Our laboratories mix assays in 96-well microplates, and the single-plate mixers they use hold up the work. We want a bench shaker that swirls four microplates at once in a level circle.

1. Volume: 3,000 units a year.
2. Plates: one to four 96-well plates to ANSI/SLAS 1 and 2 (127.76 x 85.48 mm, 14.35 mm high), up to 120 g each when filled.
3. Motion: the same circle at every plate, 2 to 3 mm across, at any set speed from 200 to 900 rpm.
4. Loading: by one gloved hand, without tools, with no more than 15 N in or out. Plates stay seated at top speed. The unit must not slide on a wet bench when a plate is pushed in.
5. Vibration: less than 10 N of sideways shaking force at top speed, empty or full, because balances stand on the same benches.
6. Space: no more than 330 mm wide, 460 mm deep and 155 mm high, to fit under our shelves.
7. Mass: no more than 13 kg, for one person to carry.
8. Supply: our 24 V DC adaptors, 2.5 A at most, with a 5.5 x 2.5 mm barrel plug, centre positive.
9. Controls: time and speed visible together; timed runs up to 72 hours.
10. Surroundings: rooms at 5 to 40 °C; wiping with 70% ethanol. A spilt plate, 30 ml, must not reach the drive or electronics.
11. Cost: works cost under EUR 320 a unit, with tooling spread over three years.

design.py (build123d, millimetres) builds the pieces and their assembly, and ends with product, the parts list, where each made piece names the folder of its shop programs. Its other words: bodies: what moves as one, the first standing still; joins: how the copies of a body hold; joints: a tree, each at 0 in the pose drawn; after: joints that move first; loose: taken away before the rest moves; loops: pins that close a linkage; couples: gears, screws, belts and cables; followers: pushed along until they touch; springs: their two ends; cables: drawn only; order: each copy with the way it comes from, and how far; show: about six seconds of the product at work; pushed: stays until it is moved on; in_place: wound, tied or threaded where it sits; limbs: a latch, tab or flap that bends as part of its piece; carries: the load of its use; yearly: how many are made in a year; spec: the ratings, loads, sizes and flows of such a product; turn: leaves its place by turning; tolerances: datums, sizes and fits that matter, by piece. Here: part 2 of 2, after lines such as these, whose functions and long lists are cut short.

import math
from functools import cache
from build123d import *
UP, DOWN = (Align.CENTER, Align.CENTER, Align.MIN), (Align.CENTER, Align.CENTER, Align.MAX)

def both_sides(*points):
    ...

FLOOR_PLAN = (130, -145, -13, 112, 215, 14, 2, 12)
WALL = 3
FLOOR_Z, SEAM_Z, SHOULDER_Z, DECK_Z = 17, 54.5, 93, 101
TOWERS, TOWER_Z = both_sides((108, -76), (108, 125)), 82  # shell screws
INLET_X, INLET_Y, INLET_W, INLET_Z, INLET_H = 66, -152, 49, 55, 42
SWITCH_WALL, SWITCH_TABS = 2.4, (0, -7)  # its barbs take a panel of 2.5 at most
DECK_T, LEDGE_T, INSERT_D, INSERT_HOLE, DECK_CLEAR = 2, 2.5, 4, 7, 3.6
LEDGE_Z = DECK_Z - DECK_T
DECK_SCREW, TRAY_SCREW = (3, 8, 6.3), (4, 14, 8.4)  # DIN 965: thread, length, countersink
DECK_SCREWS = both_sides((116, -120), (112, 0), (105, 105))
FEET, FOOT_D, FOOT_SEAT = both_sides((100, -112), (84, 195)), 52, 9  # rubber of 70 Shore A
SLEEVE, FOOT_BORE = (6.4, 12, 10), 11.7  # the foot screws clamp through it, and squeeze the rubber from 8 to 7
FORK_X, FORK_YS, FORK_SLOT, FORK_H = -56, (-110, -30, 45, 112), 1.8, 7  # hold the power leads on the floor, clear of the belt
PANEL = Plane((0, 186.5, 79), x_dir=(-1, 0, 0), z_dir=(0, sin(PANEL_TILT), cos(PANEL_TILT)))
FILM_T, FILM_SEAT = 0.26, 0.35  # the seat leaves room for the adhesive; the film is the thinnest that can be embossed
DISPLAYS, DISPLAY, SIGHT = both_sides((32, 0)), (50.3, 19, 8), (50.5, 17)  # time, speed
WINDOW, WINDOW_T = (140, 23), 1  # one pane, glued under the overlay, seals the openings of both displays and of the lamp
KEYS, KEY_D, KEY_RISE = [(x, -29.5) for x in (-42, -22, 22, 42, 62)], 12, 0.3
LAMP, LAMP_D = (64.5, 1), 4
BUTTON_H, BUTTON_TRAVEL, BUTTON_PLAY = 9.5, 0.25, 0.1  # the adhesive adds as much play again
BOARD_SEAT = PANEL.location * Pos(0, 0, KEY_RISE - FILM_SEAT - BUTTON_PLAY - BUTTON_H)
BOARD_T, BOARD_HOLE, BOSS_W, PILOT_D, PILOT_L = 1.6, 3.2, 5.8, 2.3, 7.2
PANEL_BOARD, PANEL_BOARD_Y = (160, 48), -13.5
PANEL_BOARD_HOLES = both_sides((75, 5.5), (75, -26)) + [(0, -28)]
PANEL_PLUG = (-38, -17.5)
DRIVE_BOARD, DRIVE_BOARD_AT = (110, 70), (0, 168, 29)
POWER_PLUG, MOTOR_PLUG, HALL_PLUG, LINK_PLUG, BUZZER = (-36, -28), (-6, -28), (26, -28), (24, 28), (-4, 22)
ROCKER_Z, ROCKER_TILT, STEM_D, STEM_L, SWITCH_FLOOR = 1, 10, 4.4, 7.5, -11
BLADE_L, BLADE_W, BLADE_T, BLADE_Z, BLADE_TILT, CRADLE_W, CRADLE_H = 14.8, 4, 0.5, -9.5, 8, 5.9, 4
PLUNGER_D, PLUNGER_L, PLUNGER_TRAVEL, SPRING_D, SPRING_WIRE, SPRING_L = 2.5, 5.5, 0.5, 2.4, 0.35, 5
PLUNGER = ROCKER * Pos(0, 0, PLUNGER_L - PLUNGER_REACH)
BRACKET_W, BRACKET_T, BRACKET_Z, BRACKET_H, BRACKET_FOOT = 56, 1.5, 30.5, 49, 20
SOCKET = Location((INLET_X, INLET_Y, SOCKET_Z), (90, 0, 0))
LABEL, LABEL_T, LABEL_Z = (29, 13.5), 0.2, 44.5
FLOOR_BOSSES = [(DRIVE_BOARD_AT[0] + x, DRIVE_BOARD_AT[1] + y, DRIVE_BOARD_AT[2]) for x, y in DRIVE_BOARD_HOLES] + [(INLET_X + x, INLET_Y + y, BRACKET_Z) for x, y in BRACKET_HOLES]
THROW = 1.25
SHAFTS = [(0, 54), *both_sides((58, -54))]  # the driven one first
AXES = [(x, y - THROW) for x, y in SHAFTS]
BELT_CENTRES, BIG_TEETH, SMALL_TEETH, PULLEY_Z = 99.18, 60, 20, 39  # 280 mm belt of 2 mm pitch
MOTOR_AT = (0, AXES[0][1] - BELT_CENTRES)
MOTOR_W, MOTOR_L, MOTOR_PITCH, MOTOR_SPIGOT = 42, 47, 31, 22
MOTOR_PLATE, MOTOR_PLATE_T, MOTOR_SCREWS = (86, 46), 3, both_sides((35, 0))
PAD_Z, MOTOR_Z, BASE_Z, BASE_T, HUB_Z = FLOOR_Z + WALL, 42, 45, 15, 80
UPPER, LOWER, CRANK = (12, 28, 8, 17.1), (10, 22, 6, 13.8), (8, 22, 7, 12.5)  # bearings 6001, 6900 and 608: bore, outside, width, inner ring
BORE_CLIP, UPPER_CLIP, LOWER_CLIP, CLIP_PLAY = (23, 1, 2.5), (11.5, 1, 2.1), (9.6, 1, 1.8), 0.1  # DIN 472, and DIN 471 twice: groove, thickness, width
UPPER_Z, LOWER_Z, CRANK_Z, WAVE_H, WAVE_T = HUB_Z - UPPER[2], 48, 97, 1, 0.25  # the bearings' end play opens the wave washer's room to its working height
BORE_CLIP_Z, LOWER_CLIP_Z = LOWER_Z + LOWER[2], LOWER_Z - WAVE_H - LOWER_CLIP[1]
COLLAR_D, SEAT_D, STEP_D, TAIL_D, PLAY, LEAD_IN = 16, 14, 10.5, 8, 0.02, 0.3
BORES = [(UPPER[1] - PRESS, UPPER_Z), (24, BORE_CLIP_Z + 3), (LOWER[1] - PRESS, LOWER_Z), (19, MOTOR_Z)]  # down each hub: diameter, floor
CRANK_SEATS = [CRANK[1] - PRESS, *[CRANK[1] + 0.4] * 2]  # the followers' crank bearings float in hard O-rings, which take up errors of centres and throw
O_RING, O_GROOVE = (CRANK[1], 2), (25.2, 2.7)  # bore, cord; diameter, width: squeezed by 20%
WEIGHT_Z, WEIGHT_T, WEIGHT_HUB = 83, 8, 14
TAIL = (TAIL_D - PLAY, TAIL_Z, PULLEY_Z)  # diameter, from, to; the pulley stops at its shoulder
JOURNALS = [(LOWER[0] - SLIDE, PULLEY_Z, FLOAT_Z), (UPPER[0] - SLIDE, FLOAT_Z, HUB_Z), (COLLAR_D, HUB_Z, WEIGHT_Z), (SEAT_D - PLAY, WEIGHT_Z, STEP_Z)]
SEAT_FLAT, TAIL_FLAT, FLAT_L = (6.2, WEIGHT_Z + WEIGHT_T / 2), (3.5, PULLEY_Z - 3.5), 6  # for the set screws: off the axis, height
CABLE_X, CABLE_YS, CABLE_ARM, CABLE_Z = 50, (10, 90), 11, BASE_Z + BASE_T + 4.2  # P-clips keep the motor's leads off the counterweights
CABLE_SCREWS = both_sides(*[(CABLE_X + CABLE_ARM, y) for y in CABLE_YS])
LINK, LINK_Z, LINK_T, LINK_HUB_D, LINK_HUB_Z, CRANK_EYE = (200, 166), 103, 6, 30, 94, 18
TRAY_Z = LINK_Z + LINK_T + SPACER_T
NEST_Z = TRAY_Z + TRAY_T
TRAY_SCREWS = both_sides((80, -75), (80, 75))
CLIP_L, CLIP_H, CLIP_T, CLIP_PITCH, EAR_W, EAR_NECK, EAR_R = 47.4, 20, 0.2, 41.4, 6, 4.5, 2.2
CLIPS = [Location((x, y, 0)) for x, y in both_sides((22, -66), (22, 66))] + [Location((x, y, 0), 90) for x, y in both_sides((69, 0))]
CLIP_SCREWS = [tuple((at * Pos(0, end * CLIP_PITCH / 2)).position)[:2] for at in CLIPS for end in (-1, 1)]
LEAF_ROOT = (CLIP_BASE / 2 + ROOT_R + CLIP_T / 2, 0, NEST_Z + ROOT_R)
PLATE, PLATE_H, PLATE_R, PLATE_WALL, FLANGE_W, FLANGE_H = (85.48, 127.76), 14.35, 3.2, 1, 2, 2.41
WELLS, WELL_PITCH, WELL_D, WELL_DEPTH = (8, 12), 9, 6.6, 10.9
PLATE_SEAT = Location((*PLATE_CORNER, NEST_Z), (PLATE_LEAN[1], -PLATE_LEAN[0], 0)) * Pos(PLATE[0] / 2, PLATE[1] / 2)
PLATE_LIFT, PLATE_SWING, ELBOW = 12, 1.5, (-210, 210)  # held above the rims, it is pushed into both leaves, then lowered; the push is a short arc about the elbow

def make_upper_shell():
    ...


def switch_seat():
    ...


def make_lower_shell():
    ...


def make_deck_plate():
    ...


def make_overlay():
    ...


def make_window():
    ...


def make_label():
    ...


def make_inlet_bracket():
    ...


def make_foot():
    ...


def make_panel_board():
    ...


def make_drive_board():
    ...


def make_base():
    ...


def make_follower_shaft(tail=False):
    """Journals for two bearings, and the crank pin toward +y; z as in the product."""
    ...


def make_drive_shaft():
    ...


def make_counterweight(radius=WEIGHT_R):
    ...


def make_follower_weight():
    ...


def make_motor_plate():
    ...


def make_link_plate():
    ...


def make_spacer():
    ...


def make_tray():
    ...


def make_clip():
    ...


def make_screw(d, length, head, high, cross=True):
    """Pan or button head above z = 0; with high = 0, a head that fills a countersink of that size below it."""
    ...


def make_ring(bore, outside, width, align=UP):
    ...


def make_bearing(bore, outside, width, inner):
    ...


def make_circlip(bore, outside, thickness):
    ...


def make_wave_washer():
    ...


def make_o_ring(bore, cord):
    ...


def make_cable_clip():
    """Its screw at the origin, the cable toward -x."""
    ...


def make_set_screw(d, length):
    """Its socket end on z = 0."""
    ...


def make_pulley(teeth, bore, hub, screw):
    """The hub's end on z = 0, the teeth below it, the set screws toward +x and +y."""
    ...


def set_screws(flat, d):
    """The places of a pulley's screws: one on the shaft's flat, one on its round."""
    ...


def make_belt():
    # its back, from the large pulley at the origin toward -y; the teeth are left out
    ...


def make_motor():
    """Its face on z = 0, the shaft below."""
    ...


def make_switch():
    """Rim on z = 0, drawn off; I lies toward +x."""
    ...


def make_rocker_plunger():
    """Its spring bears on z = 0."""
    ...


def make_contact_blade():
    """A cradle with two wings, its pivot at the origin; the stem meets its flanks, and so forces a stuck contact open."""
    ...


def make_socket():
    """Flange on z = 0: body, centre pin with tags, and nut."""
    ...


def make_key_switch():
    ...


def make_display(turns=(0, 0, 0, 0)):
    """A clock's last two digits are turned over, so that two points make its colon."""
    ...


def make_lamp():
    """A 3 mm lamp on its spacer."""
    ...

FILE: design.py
def make_microplate():
    with BuildPart() as plate:
        for inset, height, mode in ((0, FLANGE_H, Mode.ADD), (FLANGE_W, PLATE_H, Mode.ADD), (FLANGE_W + PLATE_WALL, PLATE_H - PLATE_WALL, Mode.SUBTRACT)):
            with BuildSketch():
                RectangleRounded(PLATE[0] - 2 * inset, PLATE[1] - 2 * inset, PLATE_R - inset)
            extrude(amount=height, mode=mode)
        with Locations((0, 0, PLATE_H)):
            with GridLocations(WELL_PITCH, WELL_PITCH, *WELLS):
                Cylinder(WELL_D / 2 + PLATE_WALL, WELL_DEPTH + PLATE_WALL, align=DOWN)
                Hole(WELL_D / 2, WELL_DEPTH)
    return plate.part


if __name__ == "__main__":
    TABLE = [Pos(x, y) for x, y in SHAFTS]
    HUBS = [Pos(x, y) for x, y in AXES]
    FLIP, RADIAL = Rot(180, 0, 0), Rot(-90, 0, 0)
    MOTOR = Pos(*MOTOR_AT, MOTOR_Z)
    upper_inner, upper_outer = make_bearing(*UPPER)
    lower_inner, lower_outer = make_bearing(*LOWER)
    crank_inner, crank_outer = make_bearing(*CRANK)
    motor, motor_shaft = make_motor()
    switch, rocker = make_switch()
    socket, contacts, socket_nut = make_socket()
    key_switch, key_button = make_key_switch()
    display, digits = make_display()
    time_display, time_digits = make_display((0, 0, 180, 180))
    foot, clip, follower, follower_weight = make_foot(), make_clip(), make_follower_shaft(), make_follower_weight()
    m3, m5, washer, small_screw = make_screw(3, 6, 5.6, 2.4), make_screw(5, 12, 9.5, 3.7), make_ring(5.3, 10, 1), make_screw(2.9, 8, 5.5, 2.4)
    shell_screw, foot_screw, foot_washer = make_screw(3.9, 16, 7.4, 3.2), make_screw(6, 25, 12, 4.6), make_ring(6.4, 18, 1.6)
    tray_screw, deck_screw, insert = make_screw(*TRAY_SCREW, 0), make_screw(*DECK_SCREW, 0), make_ring(3, INSERT_D, 6, DOWN)
    wave_washer, o_ring, weight_screw, crank_screw = make_wave_washer(), make_o_ring(*O_RING), make_set_screw(4, 8), make_screw(5, 10, 9.5, 2.75, cross=False)
    bore_circlip = make_circlip(BORE_CLIP[0] - 2 * BORE_CLIP[2], BORE_CLIP[0], BORE_CLIP[1])
    upper_circlip, lower_circlip = (make_circlip(d, d + 2 * width, thickness) for d, thickness, width in (UPPER_CLIP, LOWER_CLIP))
    motor_screw, sleeve = make_screw(3, 8, 5.6, 2.4), make_ring(*SLEEVE)
    cable_clip, cable_washer, cable_screw = make_cable_clip(), make_ring(4.3, 9, 0.8), make_screw(4, 10, 8, 3.1)
    assembly = Compound(children=[
        Location() * make_base(),  # Base-1
        Location() * make_lower_shell(),  # Lower shell-1
        Location() * make_upper_shell(),  # Upper shell-1
        *[Pos(x, y) * foot for x, y in FEET],  # Foot
        *[Pos(x, y, PAD_Z - SLEEVE[2]) * sleeve for x, y in FEET],  # Foot sleeve
        *[Pos(x, y, PAD_Z - SLEEVE[2] - 1.6) * foot_washer for x, y in FEET],  # Foot washer
        *[Pos(x, y, PAD_Z - SLEEVE[2] - 1.6) * FLIP * foot_screw for x, y in FEET],  # Foot screw, nylon patch
        *[Pos(x, y, TOWER_Z - WALL) * FLIP * shell_screw for x, y in TOWERS],  # Shell screw
        Pos(0, 0, LEDGE_Z) * make_deck_plate(),  # Deck plate-1
        *[Pos(x, y, LEDGE_Z) * insert for x, y in DECK_SCREWS],  # Insert
        *[Pos(x, y, DECK_Z) * deck_screw for x, y in DECK_SCREWS],  # Deck screw
        PANEL.location * Pos(0, 0, -FILM_SEAT) * make_overlay(),  # Overlay-1
        PANEL.location * Pos(0, 0, -FILM_SEAT - WINDOW_T) * make_window(),  # Display window-1
        BOARD_SEAT * Pos(0, PANEL_BOARD_Y, -BOARD_T) * make_panel_board(),  # Panel board-1
        BOARD_SEAT * Pos(*DISPLAYS[0]) * time_display,  # Time display-1
        BOARD_SEAT * Pos(*DISPLAYS[0]) * time_digits,  # Time display digits-1
        BOARD_SEAT * Pos(*DISPLAYS[1]) * display,  # Display-1
        BOARD_SEAT * Pos(*DISPLAYS[1]) * digits,  # Display digits-1
        *[BOARD_SEAT * Pos(x, y) * key_switch for x, y in KEYS],  # Key switch
        *[BOARD_SEAT * Pos(x, y) * key_button for x, y in KEYS],  # Key button
        BOARD_SEAT * Pos(*LAMP) * make_lamp(),  # Run lamp-1
        *[BOARD_SEAT * Pos(x, y, -BOARD_T) * FLIP * small_screw for x, y in PANEL_BOARD_HOLES],  # Board screw
        Pos(*DRIVE_BOARD_AT) * make_drive_board(),  # Drive board-1
        *[Pos(x, y, z + BOARD_T) * small_screw for x, y, z in FLOOR_BOSSES[:4]],  # Board screw
        Pos(INLET_X, INLET_Y, BRACKET_Z) * make_inlet_bracket(),  # Inlet bracket-1
        *[Pos(x, y, z + BRACKET_T) * small_screw for x, y, z in FLOOR_BOSSES[4:]],  # Bracket screw
        Location((INLET_X, INLET_Y, LABEL_Z), (90, 0, 0)) * make_label(),  # Label-1
        SOCKET * socket,  # DC socket-1
        SOCKET * contacts,  # DC socket contacts-1
        SOCKET * socket_nut,  # DC socket nut-1
        switch_seat() * switch,  # Power switch-1
        switch_seat() * rocker,  # Rocker-1
        switch_seat() * PLUNGER * make_ring(SPRING_D - 2 * SPRING_WIRE, SPRING_D, SPRING_L),  # Rocker spring-1
        switch_seat() * PLUNGER * make_rocker_plunger(),  # Rocker plunger-1
        switch_seat() * Location((0, 0, BLADE_Z), (0, BLADE_TILT, 0)) * make_contact_blade(),  # Contact blade-1
        HUBS[0] * make_drive_shaft(),  # Drive shaft-1
        *[at * follower for at in HUBS[1:]],  # Follower shaft
        *[at * Pos(0, 0, UPPER_Z) * upper_inner for at in HUBS],  # Upper bearing inner
        *[at * Pos(0, 0, UPPER_Z) * upper_outer for at in HUBS],  # Upper bearing outer
        *[at * Pos(0, 0, LOWER_Z) * lower_inner for at in HUBS],  # Lower bearing inner
        *[at * Pos(0, 0, LOWER_Z) * lower_outer for at in HUBS],  # Lower bearing outer
        *[at * Pos(0, 0, BORE_CLIP_Z) * bore_circlip for at in HUBS],  # Bore circlip
        *[at * Pos(0, 0, LOWER_Z - WAVE_H) * wave_washer for at in HUBS],  # Wave washer
        *[at * Pos(0, 0, UPPER_Z - UPPER_CLIP[1]) * upper_circlip for at in HUBS],  # Upper circlip
        *[at * Pos(0, 0, LOWER_CLIP_Z) * lower_circlip for at in HUBS],  # Lower circlip
        HUBS[0] * Pos(0, 0, WEIGHT_Z) * make_counterweight(),  # Counterweight-1
        *[at * Pos(0, 0, WEIGHT_Z) * follower_weight for at in HUBS[1:]],  # Follower weight
        *[at * Pos(0, SEAT_FLAT[0] + 8, SEAT_FLAT[1]) * RADIAL * weight_screw for at in HUBS],  # Weight set screw, thread lock
        HUBS[0] * Pos(0, 0, PULLEY_Z) * make_pulley(BIG_TEETH, TAIL_D, 20, 4),  # Drive pulley-1
        *[HUBS[0] * at * make_set_screw(4, 5) for at in set_screws(TAIL_FLAT[0], TAIL[0])],  # Drive pulley screw, thread lock
        HUBS[0] * Pos(0, 0, PULLEY_Z - 11.5) * make_belt(),  # Belt-1
        MOTOR * motor,  # Motor-1
        MOTOR * motor_shaft,  # Motor shaft-1
        Pos(*MOTOR_AT, PULLEY_Z) * make_pulley(SMALL_TEETH, 5, 16, 3),  # Motor pulley-1
        *[Pos(*MOTOR_AT) * at * make_set_screw(3, 5) for at in set_screws(2, 5)],  # Motor pulley screw, thread lock
        MOTOR * Pos(0, 0, -MOTOR_PLATE_T) * make_motor_plate(),  # Motor plate-1
        *[MOTOR * at * Pos(0, 0, -MOTOR_PLATE_T) * FLIP * motor_screw for at in GridLocations(MOTOR_PITCH, MOTOR_PITCH, 2, 2)],  # Motor screw, thread lock
        *[MOTOR * Pos(x, y, -MOTOR_PLATE_T - 1) * washer for x, y in MOTOR_SCREWS],  # Washer
        *[MOTOR * Pos(x, y, -MOTOR_PLATE_T - 1) * FLIP * m5 for x, y in MOTOR_SCREWS],  # Motor plate screw, thread lock
        *[Location((x, y, BASE_Z + BASE_T), 180 * (x < 0)) * cable_clip for x, y in CABLE_SCREWS],  # Cable clip
        *[Pos(x, y, BASE_Z + BASE_T + 2.4) * cable_washer for x, y in CABLE_SCREWS],  # Cable clip washer
        *[Pos(x, y, BASE_Z + BASE_T + 3.2) * cable_screw for x, y in CABLE_SCREWS],  # Cable clip screw, thread lock
        Pos(0, 0, LINK_Z) * make_link_plate(),  # Link plate-1
        *[at * Pos(0, 0, CRANK_Z) * crank_inner for at in TABLE],  # Crank bearing inner
        *[at * Pos(0, 0, CRANK_Z) * crank_outer for at in TABLE],  # Crank bearing outer
        *[at * Pos(0, 0, CRANK_Z + CRANK[2] / 2) * o_ring for at in TABLE[1:]],  # Crank O-ring
        *[at * Pos(0, 0, CRANK_Z - BORE_CLIP[1]) * bore_circlip for at in TABLE],  # Bore circlip
        *[at * Pos(0, 0, CRANK_Z + CRANK[2]) * washer for at in TABLE],  # Washer
        *[at * Pos(0, 0, CRANK_Z + CRANK[2] + 1) * crank_screw for at in TABLE],  # Crank screw, thread lock
        Pos(0, 0, LINK_Z + LINK_T) * make_spacer(),  # Spacer-1
        Pos(0, 0, TRAY_Z) * make_tray(),  # Tray-1
        *[Pos(x, y, NEST_Z) * tray_screw for x, y in TRAY_SCREWS],  # Tray screw, thread lock
        *[Pos(0, 0, NEST_Z) * at * clip for at in CLIPS],  # Clip
        *[Pos(x, y, NEST_Z + CLIP_T) * m3 for x, y in CLIP_SCREWS],  # Clip screw, thread lock
        PLATE_SEAT * make_microplate(),  # Microplate-1
    ])


def made(folder, material, finish, **more):
    return {"folder": folder, "material": material, "finish": finish, **more}


def bought(name, material, finish, grams, **more):
    return {"bought": name, "material": material, "finish": finish, "grams": grams, **more}


def thread(male, d, pitch, start, end):
    return {"male": male, "d": d, "pitch": pitch, "from": list(start), "to": list(end)}


def copies(name, last, first=1):
    return [f"{name}-{n}" for n in range(first, last + 1)]


def rings(place, n):
    return [f"{place} bearing inner-{n}", f"{place} bearing outer-{n}"]


def put(names, way=None, travel=30):
    return {"put": names, **({"from": list(way), "travel": travel} if way else {})}


def point(place, *local):
    return [round(v, 3) for v in (place * Pos(*local)).position]


def way(place, *local):
    return [round(b - a, 5) for a, b in zip(place.position, (place * Pos(*local)).position)]


Z, BELOW, NORMAL, BEHIND = [0, 0, 1], [0, 0, -1], way(BOARD_SEAT, 0, 0, 1), way(BOARD_SEAT, 0, 0, -1)
MOTOR_NAME = "brushless DC motor 42 x 42 x 47, 24 V 26 W, 4000 rpm, with Hall sensors, shaft 5"
SWITCH_NAME = "rocker switch 21 x 15, cut-out 19.4 x 13, panel to 2.5 mm, 1-pole, 6 A, operating force 3 N (spring 2.5 N/mm, free length 6.5)"
SOCKET_NAME = "DC power jack for a 5.5 x 2.5 plug, M12 neck with nut, 24 V 5 A"
KEY_NAME = "tactile key switch 6 x 6, 9.5 high, four legs, 1.6 N"
DISPLAY_NAME = "LED display, 4 digits of 14.2 mm, white, common cathode, 5 V 0.3 W"
CLOCK_NAME = "LED clock display, 4 digits of 14.2 mm with colon, white, common cathode, 5 V 0.3 W"
WEIGHT_NAMES = ["Counterweight-1", "Follower weight-1", "Follower weight-2"]
SHAFT_NAMES = ["Drive shaft-1", "Follower shaft-1", "Follower shaft-2"]
ON_EACH_SHAFT = ["Upper bearing inner", "Lower bearing inner", "Crank bearing inner", "Wave washer", "Upper circlip", "Lower circlip", "Weight set screw, thread lock", "Crank screw, thread lock"]
CRANKS = ["crank", "left follower", "right follower"]
KEY_NAMES = ["time up", "time down", "speed up", "speed down", "start"]
LEAVES = {"side leaf": 4, "end leaf": 6}  # of the two clips that hold the plate


def wire(d, finish, *points):
    """A lead through the points, heading on toward each next one."""
    ways = [Vector(points[min(n + 1, len(points) - 1)]) - Vector(points[max(n - 1, 0)]) for n in range(len(points))]
    return {"d": d, "finish": finish, "through": [["frame", list(at), [round(v, 2) for v in to.normalized()]] for at, to in zip(points, ways)]}


def plug(at, aside=0, up=2):
    return point(Pos(*DRIVE_BOARD_AT), at[0] + aside, at[1], BOARD_T + up)


def clipped(x):
    """The way of a lead through the two clips on one side."""
    return [(x, y + dy, CABLE_Z) for y in CABLE_YS for dy in (-8, 8)]


def forked(z):
    """The way of a power lead through the forks on the floor."""
    return [(FORK_X, y + dy, PAD_Z + z) for y in FORK_YS for dy in (-5, 5)]


def tab(n, depth=18):
    return point(switch_seat(), SWITCH_TABS[n], 0, -depth)


def key_act(act, n):
    # the finger presses the overlay, which presses the button
    return {"act": act, "joint": KEY_NAMES[n], "from": 0, "to": BUTTON_TRAVEL, "grip": f"Key button-{n + 1}", "at": point(BOARD_SEAT, *KEYS[n], BUTTON_H),
            "by": ["dome of the bought switch", "embossed overlay"], "curve": [[0, 1.4], [0.15, 4], [0.22, 3.6], [BUTTON_TRAVEL, 4.6]], "source": "worked"}


def power_act(act, start, end, x):
    return {"act": act, "joint": "power", "from": start, "to": end, "grip": "Rocker-1", "at": point(switch_seat(), x, 0, 4), "by": ["Rocker spring-1", ["Rocker plunger-1", "Contact blade-1"]],
            "curve": [[start + (end - start) * share, force] for share, force in ((0, 3.2), (0.4, 2.4), (0.6, 0), (0.95, -0.6), (1, 2))], "source": "worked"}


def plate_act(act, move, curve):
    return {"act": act, "joint": f"plate.{move}", "from": curve[0][0], "to": curve[-1][0], "grip": "Microplate-1", "at": point(PLATE_SEAT, PLATE[0] / 2 - FLANGE_W, 45, PLATE_H - 2),
            "by": [[f"Clip-{n}", "Microplate-1"] for n in LEAVES.values()], "curve": curve, "source": "worked"}


product = {
    "name": "Four-place microplate shaker",
    "yearly": 3000,
    "pieces": {
        "Base": made("base", "cast iron", "dark grey paint"),
        "Lower shell": made("lower_shell", "ABS", "#8f979c plastic"),
        "Upper shell": made("upper_shell", "ABS", "#ececf0 plastic"),
        "Foot": made("foot", "rubber NBR", "black rubber"),
        "Deck plate": made("deck_plate", "steel DC01", "#e2e5e6 paint"),
        "Overlay": made("overlay", "PET", "#dfe1e8 plastic", flexible=True),
        "Display window": made("window", "PC", "clear"),
        "Label": made("label", "PET", "white plastic"),
        "Inlet bracket": made("inlet_bracket", "steel DC01", "#6f777c paint"),
        "Panel board": made("panel_board", "FR4", "green"),
        "Drive board": made("drive_board", "FR4", "green"),
        "Drive shaft": made("drive_shaft", "steel C45", "steel"),
        "Follower shaft": made("follower_shaft", "steel C45", "steel"),
        "Counterweight": made("counterweight", "mild steel S235", "zinc steel"),
        "Follower weight": made("follower_weight", "mild steel S235", "zinc steel"),
        "Motor plate": made("motor_plate", "mild steel S235", "zinc steel"),
        "Link plate": made("link_plate", "aluminium A380", "#333331 paint"),
        "Spacer": made("spacer", "aluminium 5052-H32", "#2b2a29 paint"),
        "Tray": made("tray", "aluminium 5052-H32", "#e2e5e6 paint"),
        "Clip": made("clip", "stainless spring steel 301", "stainless steel", flexible=True),
        "Motor": bought(MOTOR_NAME, "steel and copper", "black paint", 360, threads=[thread(False, 3, 0.5, (x, y, 0), (x, y, 6)) for x, y in both_sides((MOTOR_PITCH / 2, MOTOR_PITCH / 2), (MOTOR_PITCH / 2, -MOTOR_PITCH / 2))]),
        "Motor shaft": bought(MOTOR_NAME, "steel", "steel", 6),
        "Drive pulley": bought("timing pulley GT2, 60 teeth, 6 mm belt, bore 8, two set screws", "aluminium 6061", "aluminium", 31, threads=[thread(False, 4, 0.7, (4 * x, 4 * y, -3.5), (10 * x, 10 * y, -3.5)) for x, y in ((0, 1), (1, 0))]),
        "Motor pulley": bought("timing pulley GT2, 20 teeth, 6 mm belt, bore 5, two set screws", "aluminium 6061", "aluminium", 6, threads=[thread(False, 3, 0.5, (2.5 * x, 2.5 * y, -3.5), (8 * x, 8 * y, -3.5)) for x, y in ((0, 1), (1, 0))]),
        "Belt": bought("timing belt round-tooth 2 mm, 6 wide, endless, 280 long, 140 teeth", "rubber", "black rubber", 2.1, flexible=True),
        **{f"{place} bearing {ring}": {"bought": f"BEARING {size}"} for place, size in (("Upper", 6001), ("Lower", 6900), ("Crank", 608)) for ring in ("inner", "outer")},  # with non-contact seals (2RZ) and C3 play
        "Wave washer": bought("wave spring washer 10 x 13.5 x 0.25, for 10 mm shaft, 30 N at 1.2 high", "spring steel", "bright steel", 0.12, flexible=True),
        "Upper circlip": bought("shaft circlip DIN 471 12 x 1, groove 11.5 x 1.1", "spring steel", "blackened steel", 0.55, flexible=True),
        "Lower circlip": bought("shaft circlip DIN 471 10 x 1, groove 9.6 x 1.1", "spring steel", "blackened steel", 0.43, flexible=True),
        "Bore circlip": bought("bore circlip DIN 472 22 x 1, groove 23 x 1.1", "spring steel", "blackened steel", 1.1, flexible=True),
        "Crank O-ring": {"bought": "ORING 22x2", "material": "rubber NBR, 90 Shore A"},  # fitted with grease
        "Power switch": bought(SWITCH_NAME, "pa66", "black plastic", 2.4),
        "Rocker": bought(SWITCH_NAME, "pa66", "black plastic", 0.9),
        "Rocker spring": bought(SWITCH_NAME, "spring steel", "bright steel", 0.04),
        "Rocker plunger": bought(SWITCH_NAME, "pom", "white plastic", 0.03),
        "Contact blade": bought(SWITCH_NAME, "brass, silver-plated", "silver", 0.35),
        "DC socket": bought(SOCKET_NAME, "pa6, glass-filled", "black plastic", 2, threads=[thread(True, 12, 1, (0, 0, -14), (0, 0, 0))]),
        "DC socket contacts": bought(SOCKET_NAME, "brass, nickel-plated", "nickel", 0.5),
        "DC socket nut": bought(SOCKET_NAME, "brass, nickel-plated", "nickel", 2, threads=[thread(False, 12, 1, (0, 0, -BRACKET_T - 4.3), (0, 0, -BRACKET_T))]),
        "Time display": bought(CLOCK_NAME, "epoxy", "black plastic", 8),
        "Time display digits": bought(CLOCK_NAME, "epoxy", "white plastic", 0.2),
        "Display": bought(DISPLAY_NAME, "epoxy", "black plastic", 8),
        "Display digits": bought(DISPLAY_NAME, "epoxy", "white plastic", 0.2),
        "Key switch": bought(KEY_NAME, "pa6", "black plastic", 0.25),
        "Key button": bought(KEY_NAME, "pom", "grey plastic", 0.09),
        "Run lamp": bought("LED lamp 3 mm on a spacer, green, 5 mA", "epoxy", "#1c2a20 plastic", 0.2),
        "Tray screw, thread lock": bought("countersunk screw DIN 965 M4x14, cross recess", "stainless steel 304", "stainless steel", 1.5, threads=[thread(True, 4, 0.7, (0, 0, -2.2), (0, 0, -TRAY_SCREW[1]))]),
        "Deck screw": bought("countersunk screw DIN 965 M3x8, cross recess", "stainless steel 304", "stainless steel", 0.5, threads=[thread(True, 3, 0.5, (0, 0, -1.65), (0, 0, -DECK_SCREW[1]))]),
        "Foot washer": bought("large or penny washer ISO7093 M6, 18 x 1.6, zinc steel", "steel", "zinc steel", 2.8),
        "Foot sleeve": bought("aluminium round spacer M6 x 10, plain, outside 12", "aluminium", "aluminium", 2.2),
        "Cable clip": bought("nylon P-clip 6 mm, 10 wide, M4, black", "pa6", "black plastic", 0.6, flexible=True),
        "Microplate": bought("SBS plate, 96 wells, 127.76 x 85.48 x 14.35", "PS", "clear", 45, prop=True),
        **{name: {"bought": size} for name, size in {
            "Foot screw, nylon patch": "ISO7045 M6x25", "Shell screw": "TAPPING 3.9x16", "Board screw": "TAPPING 2.9x8", "Bracket screw": "TAPPING 2.9x8", "Insert": "INSERT M3x6",
            "Weight set screw, thread lock": "ISO4026 M4x8", "Drive pulley screw, thread lock": "ISO4026 M4x5", "Motor pulley screw, thread lock": "ISO4026 M3x5", "Motor screw, thread lock": "ISO7045 M3x8",
            "Motor plate screw, thread lock": "ISO7045 M5x12", "Washer": "ISO7089 M5", "Crank screw, thread lock": "ISO7380 M5x10", "Clip screw, thread lock": "ISO7045 M3x6",
            "Cable clip screw, thread lock": "ISO7045 M4x10", "Cable clip washer": "ISO7089 M4"}.items()},
    },
    "bodies": {
        "frame": [],
        **{body: [SHAFT_NAMES[n], WEIGHT_NAMES[n], f"Washer-{n + 3}", *[f"{name}-{n + 1}" for name in ON_EACH_SHAFT]]
           + ["Drive pulley-1", *copies("Drive pulley screw, thread lock", 2)] * (n == 0) for n, body in enumerate(CRANKS)},
        "rotor": ["Motor shaft-1", "Motor pulley-1", *copies("Motor pulley screw, thread lock", 2)],
        "table": ["Link plate-1", "Spacer-1", "Tray-1", *copies("Crank bearing outer", 3), *copies("Crank O-ring", 2), *copies("Bore circlip", 6, 4), *copies("Tray screw, thread lock", 4), *copies("Clip", 6), *copies("Clip screw, thread lock", 12)],
        "rocker": ["Rocker-1", "Rocker spring-1"],
        "plunger": ["Rocker plunger-1"],
        "blade": ["Contact blade-1"],
        "plate": ["Microplate-1"],
        **{name: [f"Key button-{n}"] for n, name in enumerate(KEY_NAMES, 1)},
    },

    "joins": [
        *[[name, "Base-1", "press"] for place in ("Upper", "Lower") for name in copies(f"{place} bearing outer", 3)],
        ["Crank bearing outer-1", "Link plate-1", "press"],
        *[[name, "Upper shell-1", "press"] for name in copies("Insert", 6)],  # knurled, and melted in
        *[[name, "Panel board-1", "solder"] for name in ["Time display-1", "Display-1", *copies("Key switch", 5), "Run lamp-1"]],
        *[[name, "Overlay-1", "glue"] for name in ("Upper shell-1", "Display window-1")],
        ["Display window-1", "Upper shell-1", "glue"],
        ["Label-1", "Inlet bracket-1", "glue"],
        ["Power switch-1", "Lower shell-1", "snap"],
    ],
    "joints": [
        {"name": "motor", "type": "hinge", "on": "frame", "moves": "rotor", "at": [*MOTOR_AT, MOTOR_Z], "axis": Z},
        *[{"name": body, "type": "hinge", "on": "frame", "moves": body, "at": [x, y, UPPER_Z], "axis": Z} for body, (x, y) in zip(CRANKS, AXES)],
        {"name": "orbit", "type": "hinge", "on": "crank", "moves": "table", "at": [*SHAFTS[0], CRANK_Z], "axis": Z},
        {"name": "power", "type": "hinge", "on": "frame", "moves": "rocker", "at": point(switch_seat(), 0, 0, ROCKER_Z), "axis": way(switch_seat(), 0, 1, 0), "range": [0, 2 * ROCKER_TILT]},
        {"name": "plunger", "type": "slide", "on": "rocker", "moves": "plunger", "at": point(switch_seat() * PLUNGER, 0, 0, 0), "axis": way(switch_seat() * PLUNGER, 0, 0, 1), "range": [0, PLUNGER_TRAVEL]},
        {"name": "blade", "type": "hinge", "on": "frame", "moves": "blade", "at": point(switch_seat(), 0, 0, BLADE_Z), "axis": way(switch_seat(), 0, -1, 0), "range": [0, 2 * BLADE_TILT]},
        {"name": "plate", "type": "turn-slide", "on": "table", "moves": "plate", "at": point(PLATE_SEAT, *ELBOW), "axis": Z,
         "range": {"slide": [0, PLATE_LIFT], "turn": [0, PLATE_SWING]}, "after": {"plate.slide": PLATE_LIFT}, "loose": True},
        *[{"name": name, "type": "slide", "on": "frame", "moves": name, "at": point(BOARD_SEAT, x, y, BUTTON_H), "axis": BEHIND, "range": [0, BUTTON_TRAVEL]} for name, (x, y) in zip(KEY_NAMES, KEYS)],
    ],
    "loops": [{"between": ["table", body], "at": [x, y, CRANK_Z], "axis": Z} for body, (x, y) in zip(CRANKS[1:], SHAFTS[1:])],
    "couples": [{"follows": "crank", "drive": "motor", "between": ["Drive pulley-1", "Motor pulley-1"], "belt": "Belt-1"}],
    "limbs": [{"name": name, "of": f"Clip-{n}", "box": [[LEAF_ROOT[0], -CLIP_L / 2, -1], [CLIP_H, CLIP_L / 2, CLIP_H + 1]],  # drawn free; the plate bends them back
               "at": point(CLIPS[n - 1], *LEAF_ROOT), "axis": way(CLIPS[n - 1], 0, -1, 0), "range": [0, 17]} for name, n in LEAVES.items()],
    "followers": [
        {"joint": "blade", "between": ["Contact blade-1", "Rocker-1"], "pushed": True},
        {"joint": "plunger", "between": ["Rocker plunger-1", "Contact blade-1"], "toward": -1},
        *[{"joint": name, "between": [name, "Microplate-1"], "toward": -1} for name in LEAVES],
    ],
    "springs": [{"copy": "Rocker spring-1", "from": ["rocker", point(switch_seat() * PLUNGER, 0, 0, SPRING_L)], "to": ["plunger", point(switch_seat() * PLUNGER, 0, 0, 0)]}],
    "order": [
        put(["Base-1"]),
        *[put(rings("Lower", n), Z, 40) for n in (1, 2, 3)],
        put(copies("Bore circlip", 3), Z, 35),
        *[{"group": body, "steps": [put([SHAFT_NAMES[n - 1]]), put(rings("Upper", n), BELOW, 60), put([f"Upper circlip-{n}"], BELOW, 60)]} for n, body in enumerate(CRANKS, 1)],
        *[put([f"@{body}"], Z, 65) for body in CRANKS],  # pressed in by the outer ring; the lower bearing pilots it
        put(copies("Wave washer", 3), BELOW),
        put(copies("Lower circlip", 3), BELOW),
        put(WEIGHT_NAMES, Z),
        put(copies("Weight set screw, thread lock", 3), (0, 1, 0), 12),
        put(["Drive pulley-1"], BELOW),
        put(["Drive pulley screw, thread lock-1"], (0, 1, 0), 10),
        put(["Drive pulley screw, thread lock-2"], (1, 0, 0), 10),
        {"group": "motor", "steps": [
            put(["Motor-1", "Motor shaft-1"]),
            put(["Motor plate-1"], BELOW),
            put(copies("Motor screw, thread lock", 4), BELOW),
            put(["Motor pulley-1"], BELOW),
            put(["Motor pulley screw, thread lock-1"], (0, 1, 0), 10),
            put(["Motor pulley screw, thread lock-2"], (1, 0, 0), 10)]},
        put(["@motor"], BELOW, 75),
        {"put": ["Belt-1"], "in_place": "wound"},  # an endless belt, laid over the flanges with the motor slid in
        put(copies("Washer", 2), BELOW),
        put(copies("Motor plate screw, thread lock", 2), BELOW),
        put(copies("Cable clip", 4), Z),
        put(copies("Cable clip washer", 4), Z),
        put(copies("Cable clip screw, thread lock", 4), Z),
        {"group": "lower", "steps": [
            put(["Lower shell-1"]),
            put(["Drive board-1"], Z, 60),
            put(copies("Board screw", 9, 6), Z, 60),
            {"group": "inlet", "steps": [
                put(["Inlet bracket-1"]),
                put(["DC socket-1", "DC socket contacts-1"], (0, -1, 0)),
                put(["DC socket nut-1"], (0, 1, 0)),
                put(["Label-1"], (0, -1, 0))]},
            put(["@inlet"], Z, 60),
            put(copies("Bracket screw", 2), Z, 60),
            put(["Power switch-1", "Rocker-1", "Rocker spring-1", "Rocker plunger-1", "Contact blade-1"], way(switch_seat(), 0, 0, 1))]},
        put(["@lower"], BELOW, 70),
        put(copies("Foot sleeve", 4), BELOW),
        put(copies("Foot", 4), BELOW),
        put(copies("Foot washer", 4), BELOW),
        put(copies("Foot screw, nylon patch", 4), BELOW, 40),
        {"group": "upper", "steps": [
            put(["Upper shell-1"]),
            put(copies("Insert", 6), Z),
            {"group": "panel", "steps": [
                put(["Panel board-1"]),
                *[put([f"Key switch-{n}", f"Key button-{n}"], NORMAL) for n in range(1, 6)],
                *[put([f"{name}-1", f"{name} digits-1"], NORMAL) for name in ("Time display", "Display")],
                put(["Run lamp-1"], NORMAL)]},
            put(["@panel"], BEHIND, 45),
            put(copies("Board screw", 5), BEHIND, 45),
            put(["Display window-1"], NORMAL),
            put(["Overlay-1"], NORMAL)]},
        put(["@upper"], Z, 70),
        put(copies("Shell screw", 4), BELOW, 90),
        put(["Deck plate-1"], Z),
        put(copies("Deck screw", 6), Z),
        {"group": "link", "steps": [
            put(["Link plate-1"]),
            put(copies("Crank O-ring", 2), BELOW),
            *[put(rings("Crank", n), BELOW) for n in (1, 2, 3)],
            put(copies("Bore circlip", 6, 4), BELOW)]},
        put(["@link"], Z),
        put(copies("Washer", 5, 3), Z),
        put(copies("Crank screw, thread lock", 3), Z),  # 3 N m, each against the locking pin
        put(["Spacer-1"], Z),
        put(["Tray-1"], Z),
        put(copies("Tray screw, thread lock", 4), Z),
        put(copies("Clip", 6), Z),
        put(copies("Clip screw, thread lock", 12), Z),
        {"put": ["Microplate-1"], "path": [[0, 0, PLATE_LIFT], [5, 5, 0], [0, 0, CLIP_H]]},
    ],
    "cables": [  # soldered to the socket, pushed on at the switch and plugged in at the boards; plugs and cores are left out
        wire(1.8, "red plastic", point(SOCKET, 0, 0, -17), (55, -122, 61), (-70, -122, 64), tab(0, 28), tab(0)),
        # the power leads stay in the lower shell and the others have slack, so that it comes off for the belt
        wire(1.8, "red plastic", tab(1), tab(1, 28), (-68, -128, 50), (FORK_X, -126, 29), *forked(3), (-50, 126, 34), plug(POWER_PLUG, -6, 19), plug(POWER_PLUG, -2, 13), plug(POWER_PLUG, -2)),
        wire(1.8, "black plastic", point(SOCKET, 0, -4, -17), (62, -124, 52), (40, -126, 28), (-40, -128, 23), *forked(1.1), (-45, 126, 30), plug(POWER_PLUG, -1, 21), plug(POWER_PLUG, 2, 13), plug(POWER_PLUG, 2)),
        *[wire(4, "black plastic", (9 * side, MOTOR_AT[1] + MOTOR_W / 2, 70), (12 * side, -15, 68), (38 * side, -12, 65), *clipped(side * CABLE_X), (56 * side, 120, 65), (72 * side, 138, 60), (52 * side, 150, 58),
               plug(at, 10 * side, 28), plug(at, up=18), plug(at)) for side, at in ((-1, MOTOR_PLUG), (1, HALL_PLUG))],
        wire(5, "grey plastic", plug(LINK_PLUG), plug(LINK_PLUG, up=11), (0, 190, 49), (-25, 178, 51), (0, 164, 52), (32, 174, 53),  # slack, to plug it in with the shell lifted
             point(BOARD_SEAT, *PANEL_PLUG, -13), point(BOARD_SEAT, *PANEL_PLUG, -BOARD_T)),
    ],
    "tolerances": {  # each hub's two seats are bored in line; centres and throws differ by 0.15 at most, and the two floating bearings give 0.2 each way
        "Base": {"general": "ISO 2768-mK", "features": [{"at": [x, y, floor + 3], "d": d, "size": [-0.005, 0.005], "position": 0.04} for x, y in AXES for d, floor in BORES[::2]]
                 + [{"at": [x + d / 2 - 1, y, floor], "place": 0.03} for x, y in AXES for d, floor in BORES[::2]]},  # the seats' floors and the lower groove set the preload
        "Link plate": {"general": "ISO 2768-mK", "features": [{"at": [x, y, CRANK_Z - LINK_Z + 1], "d": d, "size": [-0.005, 0.005] if d < CRANK[1] else "H8", "position": 0.04}
                                                              for (x, y), d in zip(SHAFTS, CRANK_SEATS)]},
        **{shaft: {"general": "ISO 2768-mK", "features": [*[{"at": [0, 0, z + 3], "d": d, "size": "js6"} for (d, low, high), z in zip(JOURNALS, (LOWER_Z, UPPER_Z))],
                                                          {"at": [0, THROW, CRANK_Z + 3], "d": CRANK[0] - PLAY, "size": "js7", "position": 0.03},
                                                          {"at": [LOWER_CLIP[0] / 2 + 0.1, 0, LOWER_CLIP_Z], "place": 0.05}]} for shaft in ("Drive shaft", "Follower shaft")},
    },
    "carries": [{"on": ["Tray-1"], "newtons": 10}],
    "spec": {
        "size": [293, 415, 137], "grams": 11500, "volts": 24, "watts": 26, "rpm": 900, "range_c": [5, 40], "meets": ["water", "ethanol"],
        "mates": [["Tray-1", "SBS nest"]],
        "acts": [
            {"act": "lift", "mate": "bench", "grip": "Lower shell-1", "at": [FLOOR_PLAN[3], 30, FLOOR_Z], "by": ["weight"], "curve": [[0, 0], [1, 113], [50, 113]], "source": "manual"},
            {"act": "push in the DC plug", "mate": "barrel plug 5.5 x 2.5", "grip": "DC socket-1", "at": point(SOCKET, 0, 0, 2), "by": ["contact spring of the bought socket"], "curve": [[0, 0], [4, 10], [9, 7], [10, 20]], "source": "usual for such plugs, not measured"},
            power_act("switch on", 0, 20, 6),
            plate_act("press the plate into the clips", "turn", [[PLATE_SWING, 0], [1.1, 0], [0.6, 3.8], [0, 9.3]]),
            plate_act("plate in nest", "slide", [[PLATE_LIFT, 2.6], [10, 2.7], [7, 2.6], [4, 1.6], [2, 1.4], [1.5, 0.3], [0.1, 0.2], [0, 3]]),
            key_act("key press: time", 0),
            key_act("key press: speed", 2),
            key_act("key press: start or stop", 4),
            plate_act("plate out of nest", "slide", [[0, 3.3], [1.5, 3.1], [2, 2.2], [4, 8.2], [8, 6.3], [PLATE_LIFT, 4.5]]),
            plate_act("ease the plate off the clips", "turn", [[0, -9], [0.6, -3.4], [1.1, 0], [PLATE_SWING, 0]]),
            power_act("switch off", 20, 0, -6),
        ],
    },
    "show": [{"move": {"power": 20}, "seconds": 0.5}, {"light": True, "seconds": 0.5}, {"move": {"motor": 10800}, "seconds": 5, "steady": True}],
}
